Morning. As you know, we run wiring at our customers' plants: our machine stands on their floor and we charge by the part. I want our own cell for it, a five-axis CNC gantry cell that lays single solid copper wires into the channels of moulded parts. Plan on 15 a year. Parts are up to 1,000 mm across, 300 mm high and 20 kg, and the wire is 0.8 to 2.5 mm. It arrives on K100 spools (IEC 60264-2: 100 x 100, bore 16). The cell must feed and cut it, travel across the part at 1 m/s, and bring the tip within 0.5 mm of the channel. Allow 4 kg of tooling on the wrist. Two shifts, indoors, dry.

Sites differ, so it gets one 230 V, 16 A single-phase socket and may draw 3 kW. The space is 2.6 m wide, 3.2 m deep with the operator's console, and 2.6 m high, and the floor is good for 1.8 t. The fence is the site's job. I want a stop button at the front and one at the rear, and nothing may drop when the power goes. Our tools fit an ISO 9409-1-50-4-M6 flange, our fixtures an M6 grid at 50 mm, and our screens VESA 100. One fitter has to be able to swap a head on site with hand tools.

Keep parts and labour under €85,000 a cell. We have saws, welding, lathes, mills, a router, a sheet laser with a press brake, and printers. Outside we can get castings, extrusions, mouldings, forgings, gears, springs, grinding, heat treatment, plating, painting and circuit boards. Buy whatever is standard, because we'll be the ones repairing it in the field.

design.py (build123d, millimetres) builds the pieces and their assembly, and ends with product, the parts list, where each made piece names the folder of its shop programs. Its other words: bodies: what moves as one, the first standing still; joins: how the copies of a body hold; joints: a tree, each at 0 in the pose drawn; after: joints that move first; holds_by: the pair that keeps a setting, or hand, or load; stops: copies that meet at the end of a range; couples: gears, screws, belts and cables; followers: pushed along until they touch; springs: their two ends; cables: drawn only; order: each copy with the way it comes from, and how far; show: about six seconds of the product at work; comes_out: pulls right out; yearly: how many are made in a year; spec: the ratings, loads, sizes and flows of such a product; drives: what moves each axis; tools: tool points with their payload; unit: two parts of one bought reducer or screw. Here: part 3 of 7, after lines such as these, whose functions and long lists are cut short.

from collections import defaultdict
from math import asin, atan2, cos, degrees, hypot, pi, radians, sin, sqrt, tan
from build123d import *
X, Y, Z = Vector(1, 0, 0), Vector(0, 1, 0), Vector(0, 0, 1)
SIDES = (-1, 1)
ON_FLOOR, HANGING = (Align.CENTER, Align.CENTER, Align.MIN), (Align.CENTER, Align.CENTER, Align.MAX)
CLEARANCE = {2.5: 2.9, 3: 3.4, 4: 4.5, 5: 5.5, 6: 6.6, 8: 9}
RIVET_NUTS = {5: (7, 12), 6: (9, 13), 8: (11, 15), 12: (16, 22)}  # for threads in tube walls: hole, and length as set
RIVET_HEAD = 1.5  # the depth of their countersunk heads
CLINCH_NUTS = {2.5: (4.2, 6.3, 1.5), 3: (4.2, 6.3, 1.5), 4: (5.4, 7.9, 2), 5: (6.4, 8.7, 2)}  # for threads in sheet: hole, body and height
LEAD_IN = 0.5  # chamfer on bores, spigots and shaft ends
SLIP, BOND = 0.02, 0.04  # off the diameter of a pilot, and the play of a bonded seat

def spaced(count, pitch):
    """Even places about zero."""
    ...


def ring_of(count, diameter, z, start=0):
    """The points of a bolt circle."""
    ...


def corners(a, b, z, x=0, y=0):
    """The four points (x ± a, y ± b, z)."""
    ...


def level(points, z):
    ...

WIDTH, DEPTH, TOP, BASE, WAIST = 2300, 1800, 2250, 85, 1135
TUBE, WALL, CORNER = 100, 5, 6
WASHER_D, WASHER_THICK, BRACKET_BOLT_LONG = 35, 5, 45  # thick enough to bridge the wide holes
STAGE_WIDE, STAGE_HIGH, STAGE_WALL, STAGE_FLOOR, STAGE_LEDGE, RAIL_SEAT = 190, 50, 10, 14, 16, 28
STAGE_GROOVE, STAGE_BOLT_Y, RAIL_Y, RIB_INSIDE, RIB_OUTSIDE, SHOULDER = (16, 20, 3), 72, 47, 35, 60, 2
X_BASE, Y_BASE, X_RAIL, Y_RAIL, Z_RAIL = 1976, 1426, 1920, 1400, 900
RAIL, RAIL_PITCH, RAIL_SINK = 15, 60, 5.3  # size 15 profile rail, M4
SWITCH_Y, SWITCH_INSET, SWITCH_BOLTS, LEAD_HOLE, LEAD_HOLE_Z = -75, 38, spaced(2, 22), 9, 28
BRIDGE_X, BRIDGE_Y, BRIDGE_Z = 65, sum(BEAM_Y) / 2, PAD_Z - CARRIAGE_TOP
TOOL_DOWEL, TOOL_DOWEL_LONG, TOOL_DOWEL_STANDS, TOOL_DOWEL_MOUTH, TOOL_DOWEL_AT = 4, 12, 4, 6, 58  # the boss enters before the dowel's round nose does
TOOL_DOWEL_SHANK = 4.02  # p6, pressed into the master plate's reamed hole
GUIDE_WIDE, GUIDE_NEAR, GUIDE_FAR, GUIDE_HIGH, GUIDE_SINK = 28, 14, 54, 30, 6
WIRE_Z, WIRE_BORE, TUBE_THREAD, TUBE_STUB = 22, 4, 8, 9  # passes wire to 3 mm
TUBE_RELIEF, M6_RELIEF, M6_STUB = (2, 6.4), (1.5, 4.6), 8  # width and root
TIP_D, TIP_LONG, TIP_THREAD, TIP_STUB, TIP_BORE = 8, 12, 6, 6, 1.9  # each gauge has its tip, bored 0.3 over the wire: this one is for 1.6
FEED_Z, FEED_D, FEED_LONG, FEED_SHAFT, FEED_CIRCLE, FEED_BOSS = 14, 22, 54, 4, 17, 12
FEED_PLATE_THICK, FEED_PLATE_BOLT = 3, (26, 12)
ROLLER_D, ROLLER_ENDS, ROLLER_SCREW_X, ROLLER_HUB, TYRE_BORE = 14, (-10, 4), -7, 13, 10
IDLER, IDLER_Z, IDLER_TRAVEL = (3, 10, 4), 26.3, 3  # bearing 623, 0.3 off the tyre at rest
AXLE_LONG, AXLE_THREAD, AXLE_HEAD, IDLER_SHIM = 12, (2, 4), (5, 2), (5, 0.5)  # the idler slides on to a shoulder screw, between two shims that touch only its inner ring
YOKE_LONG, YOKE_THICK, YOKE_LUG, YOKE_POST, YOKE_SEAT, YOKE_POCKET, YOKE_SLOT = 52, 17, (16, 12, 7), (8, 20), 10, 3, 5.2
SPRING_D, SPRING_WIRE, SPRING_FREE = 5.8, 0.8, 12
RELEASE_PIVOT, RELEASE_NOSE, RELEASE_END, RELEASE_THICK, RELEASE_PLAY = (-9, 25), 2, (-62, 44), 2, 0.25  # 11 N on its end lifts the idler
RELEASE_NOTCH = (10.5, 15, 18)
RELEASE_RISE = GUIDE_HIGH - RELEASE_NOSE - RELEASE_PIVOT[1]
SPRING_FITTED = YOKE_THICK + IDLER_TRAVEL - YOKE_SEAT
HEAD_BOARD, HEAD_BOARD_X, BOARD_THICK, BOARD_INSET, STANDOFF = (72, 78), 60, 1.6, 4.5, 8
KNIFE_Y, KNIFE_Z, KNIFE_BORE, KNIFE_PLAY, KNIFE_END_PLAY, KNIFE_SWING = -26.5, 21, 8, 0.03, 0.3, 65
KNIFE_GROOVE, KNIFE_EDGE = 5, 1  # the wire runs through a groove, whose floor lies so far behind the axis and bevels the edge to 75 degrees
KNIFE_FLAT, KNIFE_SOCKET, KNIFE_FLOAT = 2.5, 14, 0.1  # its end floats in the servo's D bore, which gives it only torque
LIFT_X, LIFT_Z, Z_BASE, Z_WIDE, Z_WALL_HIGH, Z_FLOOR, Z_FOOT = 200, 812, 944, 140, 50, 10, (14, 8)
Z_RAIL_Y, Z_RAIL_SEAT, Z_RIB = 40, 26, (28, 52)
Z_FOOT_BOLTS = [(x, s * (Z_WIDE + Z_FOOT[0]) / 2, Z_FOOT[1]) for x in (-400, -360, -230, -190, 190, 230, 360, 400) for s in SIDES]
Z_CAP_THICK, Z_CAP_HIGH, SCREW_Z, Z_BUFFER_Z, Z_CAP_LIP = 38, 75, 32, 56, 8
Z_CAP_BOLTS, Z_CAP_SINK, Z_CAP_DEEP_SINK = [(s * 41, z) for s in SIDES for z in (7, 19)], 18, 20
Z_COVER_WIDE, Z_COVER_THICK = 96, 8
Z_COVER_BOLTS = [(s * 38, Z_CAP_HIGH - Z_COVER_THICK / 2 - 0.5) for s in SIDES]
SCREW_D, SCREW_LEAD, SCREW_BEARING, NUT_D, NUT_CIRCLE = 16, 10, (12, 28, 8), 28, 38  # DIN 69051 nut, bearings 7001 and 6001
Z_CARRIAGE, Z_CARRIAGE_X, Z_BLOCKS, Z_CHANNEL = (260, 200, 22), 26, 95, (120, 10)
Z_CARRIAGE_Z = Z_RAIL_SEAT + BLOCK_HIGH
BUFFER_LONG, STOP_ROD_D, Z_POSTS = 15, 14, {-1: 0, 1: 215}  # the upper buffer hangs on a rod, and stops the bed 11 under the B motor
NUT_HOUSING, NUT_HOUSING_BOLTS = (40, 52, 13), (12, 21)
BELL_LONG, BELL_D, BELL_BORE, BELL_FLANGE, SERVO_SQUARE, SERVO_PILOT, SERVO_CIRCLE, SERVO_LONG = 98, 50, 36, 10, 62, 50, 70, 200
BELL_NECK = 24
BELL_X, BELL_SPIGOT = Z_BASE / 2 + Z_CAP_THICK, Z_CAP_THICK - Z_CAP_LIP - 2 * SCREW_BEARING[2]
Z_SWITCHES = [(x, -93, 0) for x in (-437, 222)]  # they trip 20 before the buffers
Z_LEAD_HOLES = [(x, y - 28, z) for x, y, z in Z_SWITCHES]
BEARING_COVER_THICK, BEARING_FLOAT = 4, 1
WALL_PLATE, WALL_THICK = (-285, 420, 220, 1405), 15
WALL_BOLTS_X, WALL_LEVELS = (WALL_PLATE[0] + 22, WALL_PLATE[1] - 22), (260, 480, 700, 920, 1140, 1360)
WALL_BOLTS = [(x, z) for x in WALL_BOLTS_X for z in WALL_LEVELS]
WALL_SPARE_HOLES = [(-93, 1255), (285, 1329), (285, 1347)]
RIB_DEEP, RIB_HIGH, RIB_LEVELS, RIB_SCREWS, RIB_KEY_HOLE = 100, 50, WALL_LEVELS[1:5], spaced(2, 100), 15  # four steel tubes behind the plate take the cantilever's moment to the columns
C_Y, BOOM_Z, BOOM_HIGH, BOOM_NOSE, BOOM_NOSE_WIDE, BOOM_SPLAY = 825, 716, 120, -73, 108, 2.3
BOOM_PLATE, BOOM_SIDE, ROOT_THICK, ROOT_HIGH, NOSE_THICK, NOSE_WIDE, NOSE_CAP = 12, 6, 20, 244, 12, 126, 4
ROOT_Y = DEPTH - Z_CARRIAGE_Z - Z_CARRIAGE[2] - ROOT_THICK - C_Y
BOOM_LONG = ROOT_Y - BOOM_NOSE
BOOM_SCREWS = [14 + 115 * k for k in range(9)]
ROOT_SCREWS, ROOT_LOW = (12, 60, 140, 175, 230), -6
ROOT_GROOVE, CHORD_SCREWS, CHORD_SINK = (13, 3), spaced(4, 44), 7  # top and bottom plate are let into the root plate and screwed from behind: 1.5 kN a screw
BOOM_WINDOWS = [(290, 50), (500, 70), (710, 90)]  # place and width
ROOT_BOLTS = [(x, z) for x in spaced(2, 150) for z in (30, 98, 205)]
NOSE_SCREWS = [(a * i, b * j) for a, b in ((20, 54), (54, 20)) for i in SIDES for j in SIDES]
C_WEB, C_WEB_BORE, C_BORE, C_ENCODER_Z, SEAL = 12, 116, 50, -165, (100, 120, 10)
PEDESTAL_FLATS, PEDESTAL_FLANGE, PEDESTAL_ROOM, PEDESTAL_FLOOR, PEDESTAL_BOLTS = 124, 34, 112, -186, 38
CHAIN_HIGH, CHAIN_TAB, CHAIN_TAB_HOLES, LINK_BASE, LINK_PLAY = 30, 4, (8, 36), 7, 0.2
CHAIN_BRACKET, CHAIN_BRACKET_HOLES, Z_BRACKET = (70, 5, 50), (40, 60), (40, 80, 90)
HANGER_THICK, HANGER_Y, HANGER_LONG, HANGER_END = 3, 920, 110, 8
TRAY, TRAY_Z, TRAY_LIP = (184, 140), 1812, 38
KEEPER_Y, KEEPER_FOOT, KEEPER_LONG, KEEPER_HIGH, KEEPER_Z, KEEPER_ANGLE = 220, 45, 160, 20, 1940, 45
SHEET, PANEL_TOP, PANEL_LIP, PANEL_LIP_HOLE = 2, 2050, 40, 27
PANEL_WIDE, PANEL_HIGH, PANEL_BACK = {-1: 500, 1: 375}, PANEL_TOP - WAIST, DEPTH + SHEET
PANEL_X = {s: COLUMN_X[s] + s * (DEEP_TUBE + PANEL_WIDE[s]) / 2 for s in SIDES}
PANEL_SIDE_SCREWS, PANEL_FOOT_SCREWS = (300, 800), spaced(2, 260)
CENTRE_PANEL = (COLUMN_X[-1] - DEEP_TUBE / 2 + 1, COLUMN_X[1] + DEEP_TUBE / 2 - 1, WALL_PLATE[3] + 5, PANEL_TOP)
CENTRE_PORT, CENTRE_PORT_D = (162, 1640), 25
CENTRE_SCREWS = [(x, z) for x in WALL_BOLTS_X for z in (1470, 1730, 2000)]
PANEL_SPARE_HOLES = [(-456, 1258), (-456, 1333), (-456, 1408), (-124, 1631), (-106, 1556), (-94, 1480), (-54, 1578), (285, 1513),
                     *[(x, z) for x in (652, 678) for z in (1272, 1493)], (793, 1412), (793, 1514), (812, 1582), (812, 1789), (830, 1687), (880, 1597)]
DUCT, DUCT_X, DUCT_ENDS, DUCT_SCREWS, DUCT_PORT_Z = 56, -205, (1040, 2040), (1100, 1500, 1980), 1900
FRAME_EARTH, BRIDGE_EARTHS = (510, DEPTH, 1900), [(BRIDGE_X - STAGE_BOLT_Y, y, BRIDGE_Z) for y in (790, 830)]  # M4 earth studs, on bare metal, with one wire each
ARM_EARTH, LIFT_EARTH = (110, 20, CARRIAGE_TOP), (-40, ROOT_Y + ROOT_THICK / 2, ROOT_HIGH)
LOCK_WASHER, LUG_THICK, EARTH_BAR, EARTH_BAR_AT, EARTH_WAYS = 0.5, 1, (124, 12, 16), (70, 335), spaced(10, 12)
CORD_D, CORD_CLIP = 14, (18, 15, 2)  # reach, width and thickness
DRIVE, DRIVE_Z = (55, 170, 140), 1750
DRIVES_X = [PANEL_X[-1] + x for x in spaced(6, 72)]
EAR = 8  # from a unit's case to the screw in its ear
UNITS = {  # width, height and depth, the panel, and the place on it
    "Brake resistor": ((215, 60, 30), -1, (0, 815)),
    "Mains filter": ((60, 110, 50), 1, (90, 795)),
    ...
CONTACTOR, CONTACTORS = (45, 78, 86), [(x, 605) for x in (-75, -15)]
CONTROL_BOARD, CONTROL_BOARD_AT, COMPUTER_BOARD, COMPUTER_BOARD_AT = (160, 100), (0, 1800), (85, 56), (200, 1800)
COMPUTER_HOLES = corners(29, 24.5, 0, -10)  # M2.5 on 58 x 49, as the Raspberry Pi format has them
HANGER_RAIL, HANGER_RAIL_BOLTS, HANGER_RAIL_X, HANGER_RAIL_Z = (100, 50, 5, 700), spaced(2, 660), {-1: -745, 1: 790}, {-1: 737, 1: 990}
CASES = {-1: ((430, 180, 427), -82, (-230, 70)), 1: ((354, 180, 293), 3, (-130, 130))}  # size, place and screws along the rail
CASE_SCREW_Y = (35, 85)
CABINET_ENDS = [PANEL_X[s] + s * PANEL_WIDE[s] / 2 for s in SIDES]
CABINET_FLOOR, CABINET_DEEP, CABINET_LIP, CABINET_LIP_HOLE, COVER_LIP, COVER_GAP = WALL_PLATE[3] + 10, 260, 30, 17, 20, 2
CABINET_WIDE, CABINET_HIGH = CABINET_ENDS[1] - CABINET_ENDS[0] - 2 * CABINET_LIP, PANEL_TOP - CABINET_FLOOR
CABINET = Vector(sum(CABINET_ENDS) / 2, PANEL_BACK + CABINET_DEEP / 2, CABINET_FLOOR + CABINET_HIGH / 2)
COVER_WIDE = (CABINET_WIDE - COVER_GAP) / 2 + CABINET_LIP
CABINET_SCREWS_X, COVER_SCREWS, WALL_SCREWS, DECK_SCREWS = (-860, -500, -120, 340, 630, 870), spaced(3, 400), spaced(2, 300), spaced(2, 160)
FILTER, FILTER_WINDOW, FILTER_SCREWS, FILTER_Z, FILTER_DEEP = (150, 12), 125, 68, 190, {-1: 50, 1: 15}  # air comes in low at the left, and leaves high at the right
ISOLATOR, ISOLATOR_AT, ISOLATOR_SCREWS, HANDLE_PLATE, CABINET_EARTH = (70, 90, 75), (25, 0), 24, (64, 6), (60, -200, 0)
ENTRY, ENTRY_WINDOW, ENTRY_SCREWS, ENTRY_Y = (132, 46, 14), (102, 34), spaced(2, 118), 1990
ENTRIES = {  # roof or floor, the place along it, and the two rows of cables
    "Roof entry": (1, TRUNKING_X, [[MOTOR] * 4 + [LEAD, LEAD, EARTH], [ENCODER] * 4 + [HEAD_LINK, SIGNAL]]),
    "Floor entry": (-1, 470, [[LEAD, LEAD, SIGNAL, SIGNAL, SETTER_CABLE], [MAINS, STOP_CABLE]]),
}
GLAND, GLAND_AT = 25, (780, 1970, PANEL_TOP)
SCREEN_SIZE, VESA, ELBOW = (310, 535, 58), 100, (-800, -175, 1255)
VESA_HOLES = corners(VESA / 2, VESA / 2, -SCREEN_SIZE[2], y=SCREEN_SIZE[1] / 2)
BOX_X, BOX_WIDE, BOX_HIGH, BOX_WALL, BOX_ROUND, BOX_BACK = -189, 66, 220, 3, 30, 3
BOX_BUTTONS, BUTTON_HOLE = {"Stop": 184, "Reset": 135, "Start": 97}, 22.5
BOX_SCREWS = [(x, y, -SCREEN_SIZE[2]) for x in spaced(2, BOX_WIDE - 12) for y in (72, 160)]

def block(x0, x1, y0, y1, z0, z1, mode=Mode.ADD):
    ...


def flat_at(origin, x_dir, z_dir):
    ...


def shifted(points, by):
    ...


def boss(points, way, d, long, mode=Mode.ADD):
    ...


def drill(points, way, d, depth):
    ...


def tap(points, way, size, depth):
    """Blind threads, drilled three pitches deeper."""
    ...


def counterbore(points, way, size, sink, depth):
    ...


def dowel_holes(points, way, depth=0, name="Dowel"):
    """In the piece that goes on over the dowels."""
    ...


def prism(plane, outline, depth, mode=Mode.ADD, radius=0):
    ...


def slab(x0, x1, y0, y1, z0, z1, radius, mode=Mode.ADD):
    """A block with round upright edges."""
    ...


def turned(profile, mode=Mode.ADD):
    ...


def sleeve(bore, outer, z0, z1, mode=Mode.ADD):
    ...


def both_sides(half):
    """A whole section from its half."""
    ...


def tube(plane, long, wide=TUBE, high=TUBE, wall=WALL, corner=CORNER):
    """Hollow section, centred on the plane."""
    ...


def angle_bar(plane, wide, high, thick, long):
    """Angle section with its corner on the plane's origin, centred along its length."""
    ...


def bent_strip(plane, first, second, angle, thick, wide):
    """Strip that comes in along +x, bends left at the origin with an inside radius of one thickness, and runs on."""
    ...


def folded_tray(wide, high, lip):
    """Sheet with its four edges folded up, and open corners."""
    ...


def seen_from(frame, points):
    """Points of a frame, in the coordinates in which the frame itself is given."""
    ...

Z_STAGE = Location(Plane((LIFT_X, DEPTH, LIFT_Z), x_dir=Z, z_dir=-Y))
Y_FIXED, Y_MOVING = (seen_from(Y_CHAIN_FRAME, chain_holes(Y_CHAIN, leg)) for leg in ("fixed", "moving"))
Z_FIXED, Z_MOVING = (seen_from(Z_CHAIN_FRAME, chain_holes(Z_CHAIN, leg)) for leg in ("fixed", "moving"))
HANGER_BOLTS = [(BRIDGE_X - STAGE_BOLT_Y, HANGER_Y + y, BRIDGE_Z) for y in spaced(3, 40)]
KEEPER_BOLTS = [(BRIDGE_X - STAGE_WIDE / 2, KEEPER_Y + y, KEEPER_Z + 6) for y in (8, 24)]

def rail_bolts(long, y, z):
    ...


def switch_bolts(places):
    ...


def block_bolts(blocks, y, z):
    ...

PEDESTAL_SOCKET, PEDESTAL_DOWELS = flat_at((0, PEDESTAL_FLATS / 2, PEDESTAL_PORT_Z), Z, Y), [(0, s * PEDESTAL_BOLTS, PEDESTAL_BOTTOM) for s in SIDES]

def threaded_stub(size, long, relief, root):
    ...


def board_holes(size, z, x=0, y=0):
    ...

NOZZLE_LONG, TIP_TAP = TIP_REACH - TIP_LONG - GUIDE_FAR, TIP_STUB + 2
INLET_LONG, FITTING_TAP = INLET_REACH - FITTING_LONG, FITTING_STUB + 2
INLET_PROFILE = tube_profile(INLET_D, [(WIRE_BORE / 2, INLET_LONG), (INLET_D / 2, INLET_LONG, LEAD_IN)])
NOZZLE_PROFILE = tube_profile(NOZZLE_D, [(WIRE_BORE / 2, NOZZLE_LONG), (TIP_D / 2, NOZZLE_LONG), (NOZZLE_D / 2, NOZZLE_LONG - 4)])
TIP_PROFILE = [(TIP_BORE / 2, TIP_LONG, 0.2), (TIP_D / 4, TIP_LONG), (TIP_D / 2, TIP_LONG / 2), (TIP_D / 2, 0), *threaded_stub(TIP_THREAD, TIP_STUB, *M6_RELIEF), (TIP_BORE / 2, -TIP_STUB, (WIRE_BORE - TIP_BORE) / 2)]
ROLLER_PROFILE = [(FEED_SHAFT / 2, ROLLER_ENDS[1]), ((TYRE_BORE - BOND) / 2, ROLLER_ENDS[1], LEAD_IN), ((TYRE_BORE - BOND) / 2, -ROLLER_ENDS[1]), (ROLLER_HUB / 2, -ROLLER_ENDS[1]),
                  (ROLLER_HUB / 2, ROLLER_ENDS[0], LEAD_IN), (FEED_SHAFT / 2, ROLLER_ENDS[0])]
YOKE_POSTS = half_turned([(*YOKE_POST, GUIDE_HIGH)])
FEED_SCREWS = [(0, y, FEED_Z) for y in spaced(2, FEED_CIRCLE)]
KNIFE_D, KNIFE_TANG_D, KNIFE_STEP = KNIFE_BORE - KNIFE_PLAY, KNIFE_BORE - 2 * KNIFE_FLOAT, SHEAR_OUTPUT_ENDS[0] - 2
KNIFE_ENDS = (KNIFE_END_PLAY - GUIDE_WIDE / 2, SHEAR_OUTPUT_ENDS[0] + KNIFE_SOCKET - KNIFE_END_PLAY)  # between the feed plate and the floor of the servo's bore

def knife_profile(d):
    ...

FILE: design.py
def make_shear_knife():
    """Along z, which is the head's x. Its groove and its flat face along y, away from the head plate."""
    with BuildPart() as knife:
        turned(knife_profile(KNIFE_D))
        with BuildSketch(Plane.YZ), Locations((KNIFE_BORE - KNIFE_EDGE, 0)):
            SlotOverall(2 * KNIFE_BORE, KNIFE_GROOVE)
        extrude(amount=KNIFE_BORE, both=True, mode=Mode.SUBTRACT)
        block(-KNIFE_BORE, KNIFE_BORE, KNIFE_FLAT - KNIFE_FLOAT, KNIFE_BORE, KNIFE_STEP, KNIFE_ENDS[1], Mode.SUBTRACT)
    return knife.part


def make_feed_plate():
    """It lies flat: x along the wire, y from the head plate."""
    with BuildPart() as plate:
        slab(-FEED_PLATE_BOLT[0] - 6, FEED_PLATE_BOLT[0] + 6, 1, 2 * FEED_Z - 1, 0, FEED_PLATE_THICK, 3)
        slab(*RELEASE_NOTCH, 3 * FEED_Z, 0, FEED_PLATE_THICK, 1, Mode.SUBTRACT)
        drill([(0, FEED_Z, 0)], Z, FEED_BOSS + 0.2, FEED_PLATE_THICK)
        drill([(y, z, 0) for _, y, z in FEED_SCREWS], Z, CLEARANCE[2.5] - 0.2, FEED_PLATE_THICK)
        drill([(s * FEED_PLATE_BOLT[0], FEED_PLATE_BOLT[1], 0) for s in SIDES], Z, CLEARANCE[3], FEED_PLATE_THICK)
    return plate.part


def make_feed_roller():
    with BuildPart() as roller:
        turned(ROLLER_PROFILE)
        drill([(ROLLER_HUB / 2, 0, ROLLER_SCREW_X)], -X, 3, ROLLER_HUB / 2)
    return roller.part


def make_idler_yoke():
    top, (lug_x, lug_y, drop) = GUIDE_HIGH + YOKE_THICK, YOKE_LUG
    with BuildPart() as yoke:
        slab(-GUIDE_WIDE / 2, GUIDE_WIDE / 2, -YOKE_LONG / 2, YOKE_LONG / 2, GUIDE_HIGH, top, 3)
        block(-lug_x / 2, lug_x / 2, -lug_y / 2, lug_y / 2, GUIDE_HIGH - drop, GUIDE_HIGH)
        slab(-YOKE_SLOT / 2, YOKE_SLOT / 2, -9, 9, GUIDE_HIGH - drop, GUIDE_HIGH + YOKE_POCKET, 1.6, Mode.SUBTRACT)
        for post, d in zip(level(YOKE_POSTS, top), (4.1, 4.5)):  # the upper post guides it, and the lower keeps it from turning
            drill([post], -Z, d, YOKE_THICK)
        drill(level(YOKE_POSTS, top), -Z, SPRING_D + 0.4, YOKE_THICK - YOKE_SEAT)
        drill([(lug_x / 2, 0, IDLER_Z)], -X, IDLER[0], lug_x / 2)
        drill([(-lug_x / 2, 0, IDLER_Z)], X, AXLE_THREAD[0], lug_x / 2)
    return yoke.part


def make_release_lever():
    """It lies flat: x as on the head, y from the head plate. Its nose lifts the yoke, and its tail rests on the feed plate."""
    (x, y), (end, high), wall, top = RELEASE_PIVOT, RELEASE_END, -GUIDE_WIDE / 2, GUIDE_HIGH - 1
    with BuildPart() as lever:
        with BuildSketch():
            Polygon((0, top - 3), (0, top), (wall - 4, top), (end, high + 3), (end, high - 3), (wall - 4, y - 3), (wall, y - 3), (wall, y - 12), (x - 1, y - 12), (x + 2, y - 3), align=None)
            for at, r in ((RELEASE_PIVOT, 4.5), ((0, y + RELEASE_RISE), RELEASE_NOSE), (RELEASE_END, 3)):
                with Locations(at):
                    Circle(r)
        extrude(amount=RELEASE_THICK)
        drill([(x, y, 0)], Z, 4.2, RELEASE_THICK)
    return lever.part


def make_idler_spring():
    with BuildPart() as spring:
        sleeve(SPRING_D - 2 * SPRING_WIRE, SPRING_D, 0, SPRING_FITTED)
    return spring.part


def make_inlet_tube():
    with BuildPart() as inlet:
        turned(INLET_PROFILE)
        tap([(0, 0, INLET_LONG)], -Z, TUBE_THREAD, FITTING_TAP)
    return inlet.part


def make_nozzle():
    with BuildPart() as nozzle:
        turned(NOZZLE_PROFILE)
        tap([(0, 0, NOZZLE_LONG)], -Z, TIP_THREAD, TIP_TAP)
    return nozzle.part


def make_nozzle_tip():
    with BuildPart() as tip:
        turned(TIP_PROFILE)
    return tip.part


def bare_board(size):
    with BuildPart() as board:
        Box(*size, BOARD_THICK, align=ON_FLOOR)
        drill(board_holes(size, 0), Z, 3.2, BOARD_THICK)
    return board.part


def make_head_board():
    return bare_board(HEAD_BOARD)


def make_control_board():
    return bare_board(CONTROL_BOARD)


# ======== Z stage
def z_section(stock=0):
    half, edge, (inside, outside) = Z_WIDE / 2, Z_RAIL_Y + RAIL / 2 - stock, Z_RIB
    return both_sides([(half + Z_FOOT[0], 0), (half + Z_FOOT[0], Z_FOOT[1]), (half, Z_FOOT[1]), (half, Z_WALL_HIGH), (half - 3, Z_WALL_HIGH), (half - 3, Z_WALL_HIGH - 2), (half - 6, Z_WALL_HIGH - 2),
                       (half - 6, Z_WALL_HIGH), (half - 10, Z_WALL_HIGH), (half - 10, Z_RAIL_SEAT - 4), (outside, Z_RAIL_SEAT - 4), (outside, Z_RAIL_SEAT + SHOULDER), (edge, Z_RAIL_SEAT + SHOULDER),
                       (edge, Z_RAIL_SEAT + stock), (inside, Z_RAIL_SEAT + stock), (inside, Z_FLOOR)])


Z_COVER_SECTION = both_sides([(Z_COVER_WIDE / 2, 0), (Z_COVER_WIDE / 2, Z_COVER_THICK - 1), (Z_COVER_WIDE / 2 - 1, Z_COVER_THICK), (32, Z_COVER_THICK), (32, Z_COVER_THICK - 1), (30, Z_COVER_THICK - 1), (30, Z_COVER_THICK)])

BELL_PROFILE = [(SERVO_PILOT / 2, BELL_LONG, LEAD_IN), (SERVO_SQUARE * 0.66, BELL_LONG), (SERVO_SQUARE * 0.66, BELL_LONG - BELL_FLANGE), (BELL_D / 2, BELL_LONG - BELL_FLANGE),
                (BELL_D / 2, BELL_FLANGE), (SERVO_SQUARE * 0.66, BELL_FLANGE), (SERVO_SQUARE * 0.66, 0), ((SCREW_BEARING[1] - 2 * SLIP) / 2, 0), ((SCREW_BEARING[1] - 2 * SLIP) / 2, -BELL_SPIGOT, 0.3), (BELL_NECK / 2, -BELL_SPIGOT),
                (BELL_NECK / 2, 30), (BELL_BORE / 2, 30), (BELL_BORE / 2, BELL_LONG - 4), (SERVO_PILOT / 2, BELL_LONG - 4)]
COUPLING_ENDS, COUPLING_SCREWS = (38, 84), (45, 77)  # from the bell housing's foot
STOP_ROD_PROFILE = [(0, Z_POSTS[1]), (STOP_ROD_D / 2, Z_POSTS[1], LEAD_IN), (STOP_ROD_D / 2, 0), *threaded_stub(6, M6_STUB, *M6_RELIEF), (0, -M6_STUB)]
STOP_ROD_TAP = 10


def make_z_base():
    with BuildPart() as base:
        prism(Plane.YZ.offset(-Z_BASE / 2), z_section(), Z_BASE)
        tap(rail_bolts(Z_RAIL, Z_RAIL_Y, Z_RAIL_SEAT), -Z, 4, 9)
        drill(Z_FOOT_BOLTS, -Z, CLEARANCE[5], Z_FOOT[1])
        for s in SIDES:
            tap([(s * Z_BASE / 2, y, z) for y, z in Z_CAP_BOLTS], -s * X, 5, 12)
    return base.part


def make_z_cover():
    with BuildPart() as cover:
        prism(Plane.YZ.offset(-Z_BASE / 2), Z_COVER_SECTION, Z_BASE)
        for s in SIDES:
            tap([(s * Z_BASE / 2, y, z - Z_CAP_HIGH + Z_COVER_THICK) for y, z in Z_COVER_BOLTS], -s * X, 3, 9)
    return cover.part


def make_z_cap():
    """It lies flat: x across the stage, y from the wall, z outward."""
    with BuildPart() as cap:
        slab(-Z_WIDE / 2, Z_WIDE / 2, 0, Z_CAP_HIGH, 0, Z_CAP_THICK, 3)
        drill([(0, SCREW_Z, Z_CAP_THICK)], -Z, SCREW_BEARING[1], Z_CAP_THICK - Z_CAP_LIP)
        drill([(0, SCREW_Z, Z_CAP_THICK)], -Z, SCREW_BEARING[1] - 4, Z_CAP_THICK)
        counterbore(level(Z_CAP_BOLTS, Z_CAP_THICK), -Z, 5, Z_CAP_SINK, Z_CAP_THICK)
        counterbore(level(Z_COVER_BOLTS, Z_CAP_THICK), -Z, 3, Z_CAP_DEEP_SINK, Z_CAP_THICK)
        counterbore([(0, Z_BUFFER_Z, Z_CAP_THICK)], -Z, 6, Z_CAP_DEEP_SINK, Z_CAP_THICK)
        tap([(x, SCREW_Z + y, z) for x, y, z in ring_of(4, SERVO_CIRCLE, Z_CAP_THICK, 45)], -Z, 4, 12)
    return cap.part


def make_bell_housing():
    with BuildPart() as bell:
        turned(BELL_PROFILE)
        block(-SERVO_SQUARE / 2, SERVO_SQUARE / 2, -SERVO_SQUARE / 2, SERVO_SQUARE / 2, -BELL_SPIGOT, BELL_LONG, Mode.INTERSECT)
        drill(ring_of(4, SERVO_CIRCLE, 0, 45), Z, CLEARANCE[4], BELL_FLANGE)
        drill(ring_of(4, SERVO_CIRCLE, BELL_LONG, 45), -Z, 5, BELL_FLANGE)
        drill([(BELL_D / 2 + 2, 0, z) for z in COUPLING_SCREWS], -X, 7, 12)  # for the key of the coupling's clamps
    return bell.part


def make_stop_rod():
    with BuildPart() as rod:
        turned(STOP_ROD_PROFILE)
        tap([(0, 0, Z_POSTS[1])], -Z, 6, STOP_ROD_TAP)
    return rod.part


def make_bearing_cover():
    """It shuts the lower bearing in, and leaves it room to float."""
    spigot = Z_CAP_THICK - Z_CAP_LIP - 2 - SCREW_BEARING[2] - BEARING_FLOAT
    with BuildPart() as cover:
        slab(-SERVO_SQUARE / 2, SERVO_SQUARE / 2, -SERVO_SQUARE / 2, SERVO_SQUARE / 2, -BEARING_COVER_THICK, 0, 4)
        sleeve(SCREW_BEARING[1] - 6, SCREW_BEARING[1] - 0.4, 0, spigot)
        drill(ring_of(4, SERVO_CIRCLE, 0, 45), -Z, CLEARANCE[4], BEARING_COVER_THICK)
    return cover.part


ROOT_BOLTS_Z = [(BOOM_Z + z - LIFT_Z - Z_CARRIAGE_X, -x, Z_CARRIAGE_Z + Z_CARRIAGE[2]) for x, z in ROOT_BOLTS]
Z_CHANNEL_FLOOR = Z_CARRIAGE_Z + Z_CARRIAGE[2] - Z_CHANNEL[1]
NUT_BOLTS = [(NUT_HOUSING[0] / 2, y, SCREW_Z + z) for y, z, _ in ring_of(4, NUT_CIRCLE, 0, 45)]


def make_z_carriage():
    long, wide, thick = Z_CARRIAGE
    with BuildPart() as carriage:
        slab(-long / 2, long / 2, -wide / 2, wide / 2, Z_CARRIAGE_Z, Z_CARRIAGE_Z + thick, 3)
        block(-long, long, -Z_CHANNEL[0] / 2, Z_CHANNEL[0] / 2, Z_CHANNEL_FLOOR, Z_CARRIAGE_Z + thick, Mode.SUBTRACT)  # the cover passes here
        counterbore(block_bolts(Z_BLOCKS, Z_RAIL_Y, Z_CHANNEL_FLOOR), -Z, 4, 4.5, thick)
        counterbore(corners(*NUT_HOUSING_BOLTS, Z_CHANNEL_FLOOR), -Z, 5, 5.5, thick)
        drill(ROOT_BOLTS_Z, -Z, 8, thick)
        tap(seen_from((Z_STAGE * Pos(Z_CARRIAGE_X, 0, 0)).inverse(), Z_MOVING), -Y, 5, 10)
    return carriage.part


def make_nut_housing():
    long, wide, low = NUT_HOUSING
    with BuildPart() as housing:
        block(-long / 2, long / 2, -wide / 2, wide / 2, low, Z_CARRIAGE_Z)
        drill([(long / 2, 0, SCREW_Z)], -X, NUT_D, long)
        tap(NUT_BOLTS, -X, 5, 12)
        tap(corners(*NUT_HOUSING_BOLTS, Z_CARRIAGE_Z), -Z, 5, 11)
    return housing.part


Z_BRACKET_Z = (Z_FIXED[0][2] + Z_FIXED[1][2]) / 2
Z_BRACKET_BOLTS = [(Z_FIXED[0][0] - 27, Z_BRACKET_Z + z) for z in spaced(2, 70)]
RIB_BOLTS, RIB_LONG, RIB_X = [(LIFT_X + x, z) for x in RIB_SCREWS for z in RIB_LEVELS], WALL_PLATE[1] - WALL_PLATE[0], sum(WALL_PLATE[:2]) / 2


def make_wall_plate():
    """It lies flat: x and y are the frame's x and z."""
    def flat(points):
        return [(x, z, 0) for x, _, z in seen_from(Z_STAGE, points)]

    with BuildPart() as plate:
        slab(*WALL_PLATE, 0, WALL_THICK, 5)
        drill(level(WALL_BOLTS, 0), Z, CLEARANCE[8], WALL_THICK)
        drill(flat(Z_FOOT_BOLTS) + level(Z_BRACKET_BOLTS + [(DUCT_X, DUCT_SCREWS[0])], 0), Z, 5, WALL_THICK)
        drill(flat(switch_bolts(Z_SWITCHES)), Z, 3, WALL_THICK)
        drill(flat(Z_LEAD_HOLES), Z, LEAD_HOLE, WALL_THICK)
        drill(level(RIB_BOLTS, 0), Z, 8, WALL_THICK)
        drill(level(WALL_SPARE_HOLES, 0), Z, CLEARANCE[5], WALL_THICK)
    return plate.part


def make_wall_rib():
    """Its screws bear on the inside of its front wall, and the key reaches them through its back."""
    holes = [x - RIB_X for x in (*WALL_BOLTS_X, *[LIFT_X + x for x in RIB_SCREWS])]
    with BuildPart() as rib:
        tube(Plane.YZ, RIB_LONG, RIB_DEEP, RIB_HIGH)
        drill([(x, -RIB_DEEP / 2, 0) for x in holes], Y, CLEARANCE[8], WALL)
        drill([(x, RIB_DEEP / 2, 0) for x in holes], -Y, RIB_KEY_HOLE, WALL)
    return rib.part


# ======== Cantilever
def boom_edge(along):
    """The point (x, y) so far along the right edge of the top plate, from the nose."""
    return BOOM_NOSE_WIDE / 2 + along * sin(radians(BOOM_SPLAY)), BOOM_NOSE + along * cos(radians(BOOM_SPLAY))


def boom_inward(side):
    return Vector(-side * cos(radians(BOOM_SPLAY)), sin(radians(BOOM_SPLAY)), 0)


def on_boom_edge(side, along, z):
    x, y = boom_edge(along)
    return side * x, y, z


BOOM_EDGE_LONG = BOOM_LONG / cos(radians(BOOM_SPLAY))
ROOT_ALONG = BOOM_EDGE_LONG + ROOT_THICK / 2
BOOM_SIDE_SCREWS = [(a, z) for a in BOOM_SCREWS for z in (BOOM_PLATE / 2, BOOM_HIGH - BOOM_PLATE / 2)]
CHORD_BOLTS = [(x, ROOT_Y + ROOT_THICK, z) for x in CHORD_SCREWS for z in (BOOM_PLATE / 2, BOOM_HIGH - BOOM_PLATE / 2)]
ROOT_GROOVES = [(BOOM_PLATE - ROOT_GROOVE[0], BOOM_PLATE), (BOOM_HIGH - BOOM_PLATE, BOOM_HIGH - BOOM_PLATE + ROOT_GROOVE[0])]


def boom_plate(top):
    prism(Plane.XY, both_sides([boom_edge(0), boom_edge(BOOM_EDGE_LONG + ROOT_GROOVE[1] / cos(radians(BOOM_SPLAY)))]), BOOM_PLATE)
    tap([(x, ROOT_Y + ROOT_GROOVE[1], BOOM_PLATE / 2) for x in CHORD_SCREWS], -Y, 6, 17)
    for y, wide in BOOM_WINDOWS:
        slab(-wide / 2, wide / 2, y - 80, y + 80, 0, BOOM_PLATE, 20, Mode.SUBTRACT)
    drill([(0, 0, 0)], Z, C_BORE, BOOM_PLATE)
    drill(corners(PEDESTAL_BOLTS, PEDESTAL_BOLTS, 0), Z, CLEARANCE[8] if top else 16, BOOM_PLATE)  # the lower holes pass screw and driver
    tap([(x, BOOM_NOSE, BOOM_PLATE / 2) for x, z in NOSE_SCREWS if z > BOOM_HIGH / 4], Y, 5, 11)
    for s in SIDES:
        tap([on_boom_edge(s, a, BOOM_PLATE / 2) for a in BOOM_SCREWS], boom_inward(s), 5, 12)


def make_boom_top():
    with BuildPart() as plate:
        boom_plate(True)
        dowel_holes(level(PEDESTAL_DOWELS, 0), Z, BOOM_PLATE)
    return plate.part


def make_boom_bottom():
    with BuildPart() as plate:
        boom_plate(False)
    return plate.part


def make_boom_side():
    """It lies flat: x from the nose, y up. Its lower half is a truss, and its upper half is perforated."""
    end, rise, crest, bay = BOOM_EDGE_LONG + ROOT_THICK - 1, 165, 165, 56

    def top_at(x):
        return crest + (ROOT_HIGH - crest) * (x - rise - 30) / (end - rise - 90)

    with BuildPart() as plate:
        with BuildSketch() as outline:
            Polygon((0.5, 0), (end, 0), (end, ROOT_HIGH), (end - 60, ROOT_HIGH), (rise + 30, crest), (rise, BOOM_HIGH), (0.5, BOOM_HIGH), align=None)
            with BuildSketch(mode=Mode.SUBTRACT) as truss:
                for k in range(14):
                    x, tip, foot = 150 + k * bay, (100, 20)[k % 2], (20, 100)[k % 2]
                    Polygon(*[(x - 42, foot), (x + 42, foot), (x, tip)][::1 if tip > foot else -1], align=None)
                fillet(truss.vertices(), 4)
            with Locations([(x, y) for x in range(250, 930, 60) for y in range(140, ROOT_HIGH, 28) if y < top_at(x) - 15]):
                Circle(5.5, mode=Mode.SUBTRACT)
        extrude(amount=BOOM_SIDE)
        drill(level(BOOM_SIDE_SCREWS, 0), Z, CLEARANCE[5], BOOM_SIDE)
        drill([(ROOT_ALONG, z, 0) for z in ROOT_SCREWS], Z, CLEARANCE[6], BOOM_SIDE)
    return plate.part


def make_root_plate():
    with BuildPart() as plate:
        prism(Plane.XY.offset(ROOT_LOW), both_sides([boom_edge(BOOM_EDGE_LONG), boom_edge(BOOM_EDGE_LONG + ROOT_THICK / cos(radians(BOOM_SPLAY)))]), ROOT_HIGH - ROOT_LOW)
        for low, high in ROOT_GROOVES:
            block(-ROOT_HIGH, ROOT_HIGH, ROOT_Y, ROOT_Y + ROOT_GROOVE[1], low, high, Mode.SUBTRACT)
        counterbore(CHORD_BOLTS, -Y, 6, CHORD_SINK, ROOT_THICK)
        drill([(x, ROOT_Y, z) for x, z in ROOT_BOLTS], Y, CLEARANCE[8], ROOT_THICK)
        for s in SIDES:
            tap([on_boom_edge(s, ROOT_ALONG, z) for z in ROOT_SCREWS], boom_inward(s), 6, 12)
        tap([LIFT_EARTH], -Z, 4, 9)
    return plate.part


def make_nose_plate():
    with BuildPart() as plate:
        slab(-NOSE_WIDE / 2, NOSE_WIDE / 2, -BOOM_HIGH / 2 - 2, BOOM_HIGH / 2 + 2, 0, NOSE_THICK, 2)
        drill(level(NOSE_SCREWS[:4], 0), Z, CLEARANCE[5], NOSE_THICK)
        drill(level(NOSE_SCREWS[4:], 0), Z, 5, NOSE_THICK)
        drill([(0, 0, 0)], Z, 70, NOSE_THICK)
    return plate.part


def make_nose_cap():
    near, far = 23, BOOM_HIGH / 2 + 2
    with BuildPart() as cap:
        prism(Plane.XY, both_sides([(near, -far), (far, -near), (far, near), (near, far)]), NOSE_CAP, radius=4)
        drill(level(NOSE_SCREWS, 0), Z, CLEARANCE[5], NOSE_CAP)
    return cap.part


# ======== Chain brackets
TRAY_X = Y_FIXED[0][0] + TRAY[0] / 2
TRAY_BOLTS = [(-TRAY[0] / 2, y, PANEL_LIP_HOLE - 3) for y in spaced(2, 70)]
JUNCTION, JUNCTION_X = (56, 84, 30), 42
HANGER_BEND = Vector(Y_FIXED[0][0] + HANGER_THICK, HANGER_Y, BRIDGE_Z + HANGER_THICK)
HANGER_LEGS = (HANGER_END - HANGER_BEND.X, BRIDGE_Z - HANGER_THICK - TRAY_Z - 6)
HANGER_FRAME = Location(Plane(HANGER_BEND, x_dir=-X, z_dir=-Z))


def ear_holes(size, x=0, y=0, z=0):
    return [(x, y + s * (size[1] / 2 + EAR), z) for s in SIDES]


def make_chain_bracket():
    """Its foot lies along x, and the chain's end is screwed to its other leg."""
    leg, thick, long = CHAIN_BRACKET
    rows = spaced(2, CHAIN_TAB_HOLES[1] - CHAIN_TAB_HOLES[0])
    with BuildPart() as bracket:
        angle_bar(Plane.XY, leg, leg, thick, long)
        drill([(a, 0, z) for a in CHAIN_BRACKET_HOLES for z in rows], Y, CLEARANCE[5], thick)
        drill([(0, a, z) for a in CHAIN_BRACKET_HOLES for z in rows], X, 5, thick)
    return bracket.part


Z_BRACKET_FRAME = Location(Plane((Z_FIXED[0][0], DEPTH, Z_BRACKET_Z), x_dir=-X, z_dir=Z))


def make_z_chain_bracket():
    foot, leg, long = Z_BRACKET
    with BuildPart() as bracket:
        angle_bar(Plane.XY, foot, leg, CHAIN_BRACKET[1], long)
        drill(seen_from(Z_BRACKET_FRAME.inverse(), [(x, DEPTH, z) for x, z in Z_BRACKET_BOLTS]), Y, CLEARANCE[5], CHAIN_BRACKET[1])
        drill(seen_from(Z_BRACKET_FRAME.inverse(), Z_FIXED), X, 5, CHAIN_BRACKET[1])
    return bracket.part


def make_tray_hanger():
    """Its long leg lies on z = 0, and the other bends up from x = 0."""
    tray_bolts = seen_from(Pos(TRAY_X, HANGER_Y, TRAY_Z), TRAY_BOLTS)
    with BuildPart() as hanger:
        bent_strip(Plane.XZ.offset(-HANGER_LONG / 2), *HANGER_LEGS, 90, HANGER_THICK, HANGER_LONG)
        drill(seen_from(HANGER_FRAME.inverse(), HANGER_BOLTS), -Z, CLEARANCE[5], HANGER_THICK)
        drill(seen_from(HANGER_FRAME.inverse(), Y_FIXED), X, CLINCH_NUTS[5][0], HANGER_THICK)
        drill(seen_from(HANGER_FRAME.inverse(), tray_bolts), X, CLEARANCE[4], HANGER_THICK)
    return hanger.part


def make_chain_tray():
    with BuildPart() as tray:
        folded_tray(*TRAY, TRAY_LIP)
        drill(TRAY_BOLTS, X, CLINCH_NUTS[4][0], SHEET)
        drill(ear_holes(JUNCTION, JUNCTION_X), Z, CLINCH_NUTS[4][0], SHEET)
    return tray.part


KEEPER_FRAME = Location(Plane((BRIDGE_X - STAGE_WIDE / 2, KEEPER_Y + KEEPER_FOOT, KEEPER_Z + KEEPER_HIGH / 2), x_dir=Y, z_dir=-X))


def make_chain_keeper():
    """It reaches out over the Y chain's bend, and keeps it from lifting."""
    with BuildPart() as keeper:
        bent_strip(Plane.XZ.offset(-KEEPER_HIGH / 2), KEEPER_FOOT, KEEPER_LONG, KEEPER_ANGLE, HANGER_THICK, KEEPER_HIGH)
        drill(seen_from(KEEPER_FRAME.inverse(), KEEPER_BOLTS), Z, CLEARANCE[4], HANGER_THICK)
    return keeper.part


# ======== Rear panels. Each lies flat with y up, and its lips, toward the viewer, along z
def panel_frame(side):
    return Location(Plane((PANEL_X[side], PANEL_BACK, WAIST + PANEL_HIGH / 2), x_dir=X, z_dir=-Y))


def unit_places(side):
    """Name, size and place of what is screwed to the back of a panel."""
    units = [(name, size, (x, y - PANEL_HIGH / 2)) for name, (size, on, (x, y)) in UNITS.items() if on == side]
    if side < 0:
        return units + [("Servo drive", DRIVE, (x - PANEL_X[side], DRIVE_Z - WAIST - PANEL_HIGH / 2)) for x in DRIVES_X]
    return units + [("Contactor", CONTACTOR, (x, y - PANEL_HIGH / 2)) for x, y in CONTACTORS]


def panel_side_holes(side):
    return [(-side * PANEL_WIDE[side] / 2, y - PANEL_HIGH / 2, PANEL_LIP_HOLE) for y in PANEL_SIDE_SCREWS]


PANEL_FOOT_HOLES = [(x, -PANEL_HIGH / 2, PANEL_LIP_HOLE) for x in PANEL_FOOT_SCREWS]
EARTH_STUD = (120, 425 - PANEL_HIGH / 2, 0)
EARTH_BAR_PLACE = Pos(EARTH_BAR_AT[0], EARTH_BAR_AT[1] - PANEL_HIGH / 2, 0)
EARTH_BAR_HOLES = [(s * (EARTH_BAR[0] / 2 + EAR), 0, 0) for s in SIDES]


def unit_holes(side):
    return [p for _, size, at in unit_places(side) for p in ear_holes(size, *at)] + [EARTH_STUD] + seen_from(EARTH_BAR_PLACE, EARTH_BAR_HOLES) * (side > 0)


def cabinet_rim(xs, y):
    """The screws at that depth in the lips of the cabinet's floor and roof (those at xs) and of its left and right wall."""
    decks = {s: [(x, y, CABINET.Z + s * (CABINET_HIGH / 2 - CABINET_LIP_HOLE)) for x in xs] for s in SIDES}
    walls = {s: [(CABINET.X + s * (CABINET_WIDE / 2 + CABINET_LIP_HOLE), y, CABINET.Z + z) for z in WALL_SCREWS] for s in SIDES}
    return decks, walls


def all_round(rim):
    return [p for lips in rim for points in lips.values() for p in points]


COVER_X = {s: CABINET.X + s * (COVER_WIDE + COVER_GAP) / 2 for s in SIDES}
FRONT_RIM, REAR_RIM = cabinet_rim(CABINET_SCREWS_X, PANEL_BACK), cabinet_rim([COVER_X[s] + x for s in SIDES for x in COVER_SCREWS], PANEL_BACK + CABINET_DEEP)


def between(points, left, right):
    return [p for p in points if left < p[0] < right]


def drill_placed(frame, points, way, d, depth=SHEET):
    """Holes that are given in the cell's coordinates, in a piece that stands in that frame."""
    start, end = seen_from(frame.inverse(), [(0, 0, 0), way])
    drill(seen_from(frame.inverse(), points), Vector(end) - Vector(start), d, depth)


def panel_holes(frame, left, right):
    """The cabinet's screws, and the spare holes."""
    drill_placed(frame, between(all_round(FRONT_RIM), left, right), -Y, CLEARANCE[5] + 0.5)
    drill_placed(frame, [(x, PANEL_BACK, z) for x, z in between(PANEL_SPARE_HOLES, left, right)], -Y, 4)


def side_panel(side):
    folded_tray(PANEL_WIDE[side], PANEL_HIGH, PANEL_LIP)
    drill(unit_holes(side), Z, CLINCH_NUTS[4][0], SHEET)
    drill(panel_side_holes(side), side * X, CLEARANCE[6] + 0.4, SHEET)
    drill(PANEL_FOOT_HOLES, Y, CLEARANCE[6] + 0.4, SHEET)
    panel_holes(panel_frame(side), *[PANEL_X[side] + s * PANEL_WIDE[side] / 2 for s in SIDES])


def make_drive_panel():
    with BuildPart() as panel:
        side_panel(-1)
    return panel.part


def make_mains_panel():
    with BuildPart() as panel:
        side_panel(1)
    return panel.part


CENTRE_FRAME, ON_BACK = flat_at((0, PANEL_BACK, 0), X, -Y), Rot(0, 180, 0)
BOARD_HOLES = {3: board_holes(CONTROL_BOARD, 0, *CONTROL_BOARD_AT), 2.5: seen_from(Pos(*COMPUTER_BOARD_AT, 0) * ON_BACK, COMPUTER_HOLES)}
CENTRE_PORTS = level([CENTRE_PORT, (DUCT_X, DUCT_PORT_Z)], 0)


def make_centre_panel():
    """It lies flat: x and y are the frame's x and z."""
    with BuildPart() as panel:
        slab(*CENTRE_PANEL, 0, SHEET, 3)
        drill(level(CENTRE_SCREWS, 0), Z, CLEARANCE[6], SHEET)
        drill([(DUCT_X, z, 0) for z in DUCT_SCREWS[1:]], Z, CLEARANCE[5], SHEET)
        drill(CENTRE_PORTS, Z, CENTRE_PORT_D, SHEET)
        for size, points in BOARD_HOLES.items():
            drill(points, Z, CLINCH_NUTS[size][0], SHEET)
        drill_placed(CENTRE_FRAME, [FRAME_EARTH], Y, 24)
        panel_holes(CENTRE_FRAME, *CENTRE_PANEL[:2])
    return panel.part


# ======== Cabinet. Floor and roof have their lips inward, and walls and covers outward
DECKS = {s: flat_at(CABINET + s * CABINET_HIGH / 2 * Z, X, -s * Z) for s in SIDES}
WALLS = {s: flat_at(CABINET + s * CABINET_WIDE / 2 * X, s * Y, s * X) for s in SIDES}
COVERS = {s: flat_at((COVER_X[s], PANEL_BACK + CABINET_DEEP, CABINET.Z), s * X, Y) for s in SIDES}
ENTRY_PLACES = {s: flat_at((x, ENTRY_Y, CABINET.Z + s * CABINET_HIGH / 2), s * X, s * Z) for s, x, _ in ENTRIES.values()}
ENTRY_BOLTS, FILTER_BOLTS, ISOLATOR_BOLTS = [(x, 0, 0) for x in ENTRY_SCREWS], corners(FILTER_SCREWS, FILTER_SCREWS, 0), corners(ISOLATOR_SCREWS, ISOLATOR_SCREWS, 0)


def corner_screws(wall, deck):
    return [(CABINET.X + wall * CABINET_WIDE / 2, CABINET.Y + y, CABINET.Z + deck * (CABINET_HIGH / 2 - CABINET_LIP_HOLE)) for y in DECK_SCREWS]


def cabinet_deck(side):
    frame, hole, (long, wide) = DECKS[side], CLINCH_NUTS[5][0], ENTRY_WINDOW
    x, y, _ = (frame.inverse() * ENTRY_PLACES[side]).position
    folded_tray(CABINET_WIDE, CABINET_DEEP, CABINET_LIP)
    slab(x - long / 2, x + long / 2, y - wide / 2, y + wide / 2, 0, SHEET, 3, Mode.SUBTRACT)
    drill_placed(frame, seen_from(ENTRY_PLACES[side], ENTRY_BOLTS), -side * Z, hole)
    drill_placed(frame, FRONT_RIM[0][side], Y, hole)
    drill_placed(frame, REAR_RIM[0][side], -Y, hole)
    for s in SIDES:
        drill_placed(frame, corner_screws(s, side), -s * X, hole)


def make_cabinet_floor():
    with BuildPart() as floor:
        cabinet_deck(-1)
    return floor.part


def make_cabinet_roof():
    with BuildPart() as roof:
        cabinet_deck(1)
        drill_placed(DECKS[1], [GLAND_AT], -Z, GLAND + 0.5)
    return roof.part


def cabinet_wall(side):
    frame, half, at = WALLS[side], FILTER_WINDOW / 2, side * FILTER_Z
    folded_tray(CABINET_DEEP, CABINET_HIGH, CABINET_LIP)
    slab(-half, half, at - half, at + half, 0, SHEET, 3, Mode.SUBTRACT)
    drill(shifted(FILTER_BOLTS, at * Y), Z, CLINCH_NUTS[4][0], SHEET)
    drill_placed(frame, FRONT_RIM[1][side], Y, CLINCH_NUTS[5][0])
    drill_placed(frame, REAR_RIM[1][side], -Y, CLINCH_NUTS[5][0])
    drill_placed(frame, corner_screws(side, -1) + corner_screws(side, 1), side * X, CLEARANCE[5] + 0.5)


def make_fan_wall():
    with BuildPart() as wall:
        cabinet_wall(-1)
    return wall.part


def make_isolator_wall():
    with BuildPart() as wall:
        cabinet_wall(1)
        drill([(*ISOLATOR_AT, 0)], Z, 12, SHEET)
        drill(shifted(ISOLATOR_BOLTS, ISOLATOR_AT), Z, CLEARANCE[4], SHEET)
        drill([CABINET_EARTH], Z, CLINCH_NUTS[4][0], SHEET)
    return wall.part


def make_cabinet_cover():
    with BuildPart() as cover:
        folded_tray(COVER_WIDE, CABINET_HIGH, COVER_LIP)
        drill_placed(COVERS[1], between(all_round(REAR_RIM), CABINET.X, CABINET_ENDS[1]), Y, CLEARANCE[5] + 1)
    return cover.part


def make_hanger_rail():
    """Angle along x: its wide leg lies level, and the cases hang under it."""
    wide, high, thick, long = HANGER_RAIL
    with BuildPart() as piece:
        angle_bar(Plane.YZ, wide, high, thick, long)
        drill([(x, 0, high / 2) for x in HANGER_RAIL_BOLTS], Y, CLEARANCE[8], thick)
        drill([(x, y, 0) for s in SIDES for x in CASES[s][2] for y in CASE_SCREW_Y], Z, CLEARANCE[6], thick)
    return piece.part


# ======== Button box, in the screen's coordinates: y up the screen, z toward the user
def box_outline(inset=0):
    with BuildSketch() as outline:
        with Locations((0, BOX_HIGH / 2)):
            Rectangle(BOX_WIDE - 2 * inset, BOX_HIGH - 2 * inset)
        fillet(outline.vertices().group_by(Axis.Y)[-1].sort_by(Axis.X)[0], BOX_ROUND - inset)
    return outline.sketch


def make_button_box():
    deep = SCREEN_SIZE[2]
    with BuildPart() as box:
        extrude(box_outline(), amount=-deep)
        chamfer(box.edges().group_by(Axis.Z)[-1], 1.5)
        extrude(Pos(0, 0, -BOX_WALL) * box_outline(BOX_WALL), amount=-deep, mode=Mode.SUBTRACT)
        block(-BOX_WIDE / 2 + 1, BOX_WIDE / 2 - 1, 1, 66, -28, -2)
        slab(-22, 22, 5, 62, -24, 0, 3, Mode.SUBTRACT)  # the recess for the USB socket
        drill([(0, 34, -24)], -Z, BUTTON_HOLE, 4)
        boss(BOX_SCREWS, Z, 9, deep - 2)
        drill(BOX_SCREWS, Z, 4, 6)  # heat-set inserts M3
        drill([(0, y, 0) for y in BOX_BUTTONS.values()], -Z, BUTTON_HOLE, BOX_WALL)
    return box.part


def make_box_back():
    """It shuts the button box, and its arm lies under the screen's VESA screws."""
    middle, half = SCREEN_SIZE[1] / 2, VESA / 2 + 12
    with BuildPart() as back:
        with BuildSketch():
            add(Pos(BOX_X, 0) * box_outline())
            Polygon((BOX_X, 110), (-half - 40, 110), (half, middle - half), (half, middle + half), (-half, middle + half), (BOX_X + 20, BOX_HIGH - 20), (BOX_X, BOX_HIGH - 20), align=None)
        extrude(amount=BOX_BACK)
        drill([(BOX_X + x, y, 0) for x, y, _ in BOX_SCREWS], Z, CLEARANCE[3], BOX_BACK)
        drill(level(VESA_HOLES, 0), Z, CLEARANCE[4], BOX_BACK)
        drill([(BOX_X, 116, 0)], Z, 12, BOX_BACK)
    return back.part


# ======== Bought parts, to their sizes
CAP_HEADS = {2.5: (4.5, 2), 3: (5.5, 2.5), 4: (7, 3), 5: (8.5, 4), 6: (10, 5), 8: (13, 6)}  # ISO 4762: head and key
BUTTON_HEADS = {3: (5.7, 1.65, 2), 4: (7.6, 2.2, 2.5), 5: (9.5, 2.75, 3), 6: (10.5, 3.3, 4)}  # ISO 7380: head, height and key


def hexagon(flats, z0, z1, mode=Mode.ADD):
    with BuildSketch(Plane.XY.offset(z0)) as shape:
        RegularPolygon(flats / 2, 6, major_radius=False)
    extrude(shape.sketch, amount=z1 - z0, mode=mode)


def make_cap_screw(d, long):
    head, key = CAP_HEADS[d]
    with BuildPart() as screw:
        turned([(0, d), (head / 2, d), (head / 2, 0), (d / 2, 0), (d / 2, -long), (0, -long)])
        hexagon(key, d / 2, d, Mode.SUBTRACT)
    return screw.part


def make_button_screw(d, long):
    head, high, key = BUTTON_HEADS[d]
    with BuildPart() as screw:
        turned([(0, high), (key * 0.65, high), (head / 2, high * 0.25), (head / 2, 0), (d / 2, 0), (d / 2, -long), (0, -long)])
        hexagon(key, high * 0.4, high, Mode.SUBTRACT)
    return screw.part

def make_set_screw(d, long):
    with BuildPart() as screw:
        turned([(0, 0), (d / 2, 0), (d / 2, -long, d / 8), (0, -long)])
        hexagon(d / 2, -d / 2, 0, Mode.SUBTRACT)
    return screw.part


def make_hex_bolt():
    with BuildPart() as bolt:
        hexagon(18, 0, 7.5)
        boss([(0, 0, 0)], -Z, 12, BRACKET_BOLT_LONG)
    return bolt.part


def make_ring(bore, outer, z0, z1):
    with BuildPart() as ring:
        sleeve(bore, outer, z0, z1)
    return ring.part


def make_pin(d, long):
    with BuildPart() as pin:
        turned([(0, long), (d / 2, long, d / 10), (d / 2, 0, d / 10), (0, 0)])
    return pin.part


def make_bullet_pin():
    r, shank, pressed = TOOL_DOWEL / 2, TOOL_DOWEL_SHANK / 2, TOOL_DOWEL_LONG - TOOL_DOWEL_STANDS
    with BuildPart() as pin:
        turned([(0, TOOL_DOWEL_LONG), (r / 2, TOOL_DOWEL_LONG), (r - 0.3, TOOL_DOWEL_LONG - 0.8), (r, TOOL_DOWEL_LONG - 1.8), (r, pressed), (shank, pressed), (shank, 0, 0.4), (0, 0)])
    return pin.part


def make_nut(d, flats, high):
    with BuildPart() as nut:
        hexagon(flats, 0, high)
        drill([(0, 0, 0)], Z, d, high)
    return nut.part


def make_rivet_nut(size):
    """Its thread lies at the far end."""
    hole, long = RIVET_NUTS[size]
    with BuildPart() as nut:
        turned([(size / 2 + 0.3, 0), (hole / 2 + RIVET_HEAD, 0), (hole / 2, -RIVET_HEAD), (hole / 2, -long, 0.4), (size / 2, -long), (size / 2, size - long), (size / 2 + 0.3, size - long)])
    return nut.part


def make_clinch_nut(size):
    hole, body, high = CLINCH_NUTS[size]
    with BuildPart() as nut:
        turned([(size / 2, high), (body / 2, high), (body / 2, 0), (hole / 2, 0), (hole / 2, -0.9), (size / 2, -0.9)])
    return nut.part


def make_cord_clip():
    """It hangs under z = 0 by its screw at the origin, and the cord runs along y."""
    reach, wide, thick = CORD_CLIP
    with BuildPart() as clip:
        block(-reach, 7, -wide / 2, wide / 2, -thick, 0)
        for d, mode in ((CORD_D + 2 * thick - 0.2, Mode.ADD), (CORD_D, Mode.SUBTRACT)):
            boss([(-reach, -wide / 2, -thick - CORD_D / 2 - 0.1)], Y, d, wide, mode)
        drill([(0, 0, 0)], -Z, CLEARANCE[5], thick)
    return clip.part


def make_standoff(d, flats, long, stud, socket):
    with BuildPart() as standoff:
        hexagon(flats, 0, long)
        boss([(0, 0, 0)], -Z, d, stud)
        drill([(0, 0, long)], -Z, d, socket)
    return standoff.part


def make_shoulder_screw(long):
    with BuildPart() as screw:
        turned([(0, long + 3), (3.5, long + 3), (3.5, long), (2, long), (2, 0), (1.5, 0), (1.5, -7), (0, -7)])
        hexagon(2, long + 1, long + 3, Mode.SUBTRACT)
    return screw.part


def make_idler_axle():
    (size, stub), (head, high), r = AXLE_THREAD, AXLE_HEAD, (IDLER[0] - SLIP) / 2
    with BuildPart() as screw:
        turned([(0, AXLE_LONG + high), (head / 2, AXLE_LONG + high), (head / 2, AXLE_LONG), (r, AXLE_LONG), (r, 0), (size / 2, 0), (size / 2, -stub), (0, -stub)])
        hexagon(2, AXLE_LONG + 0.5, AXLE_LONG + high, Mode.SUBTRACT)
    return screw.part
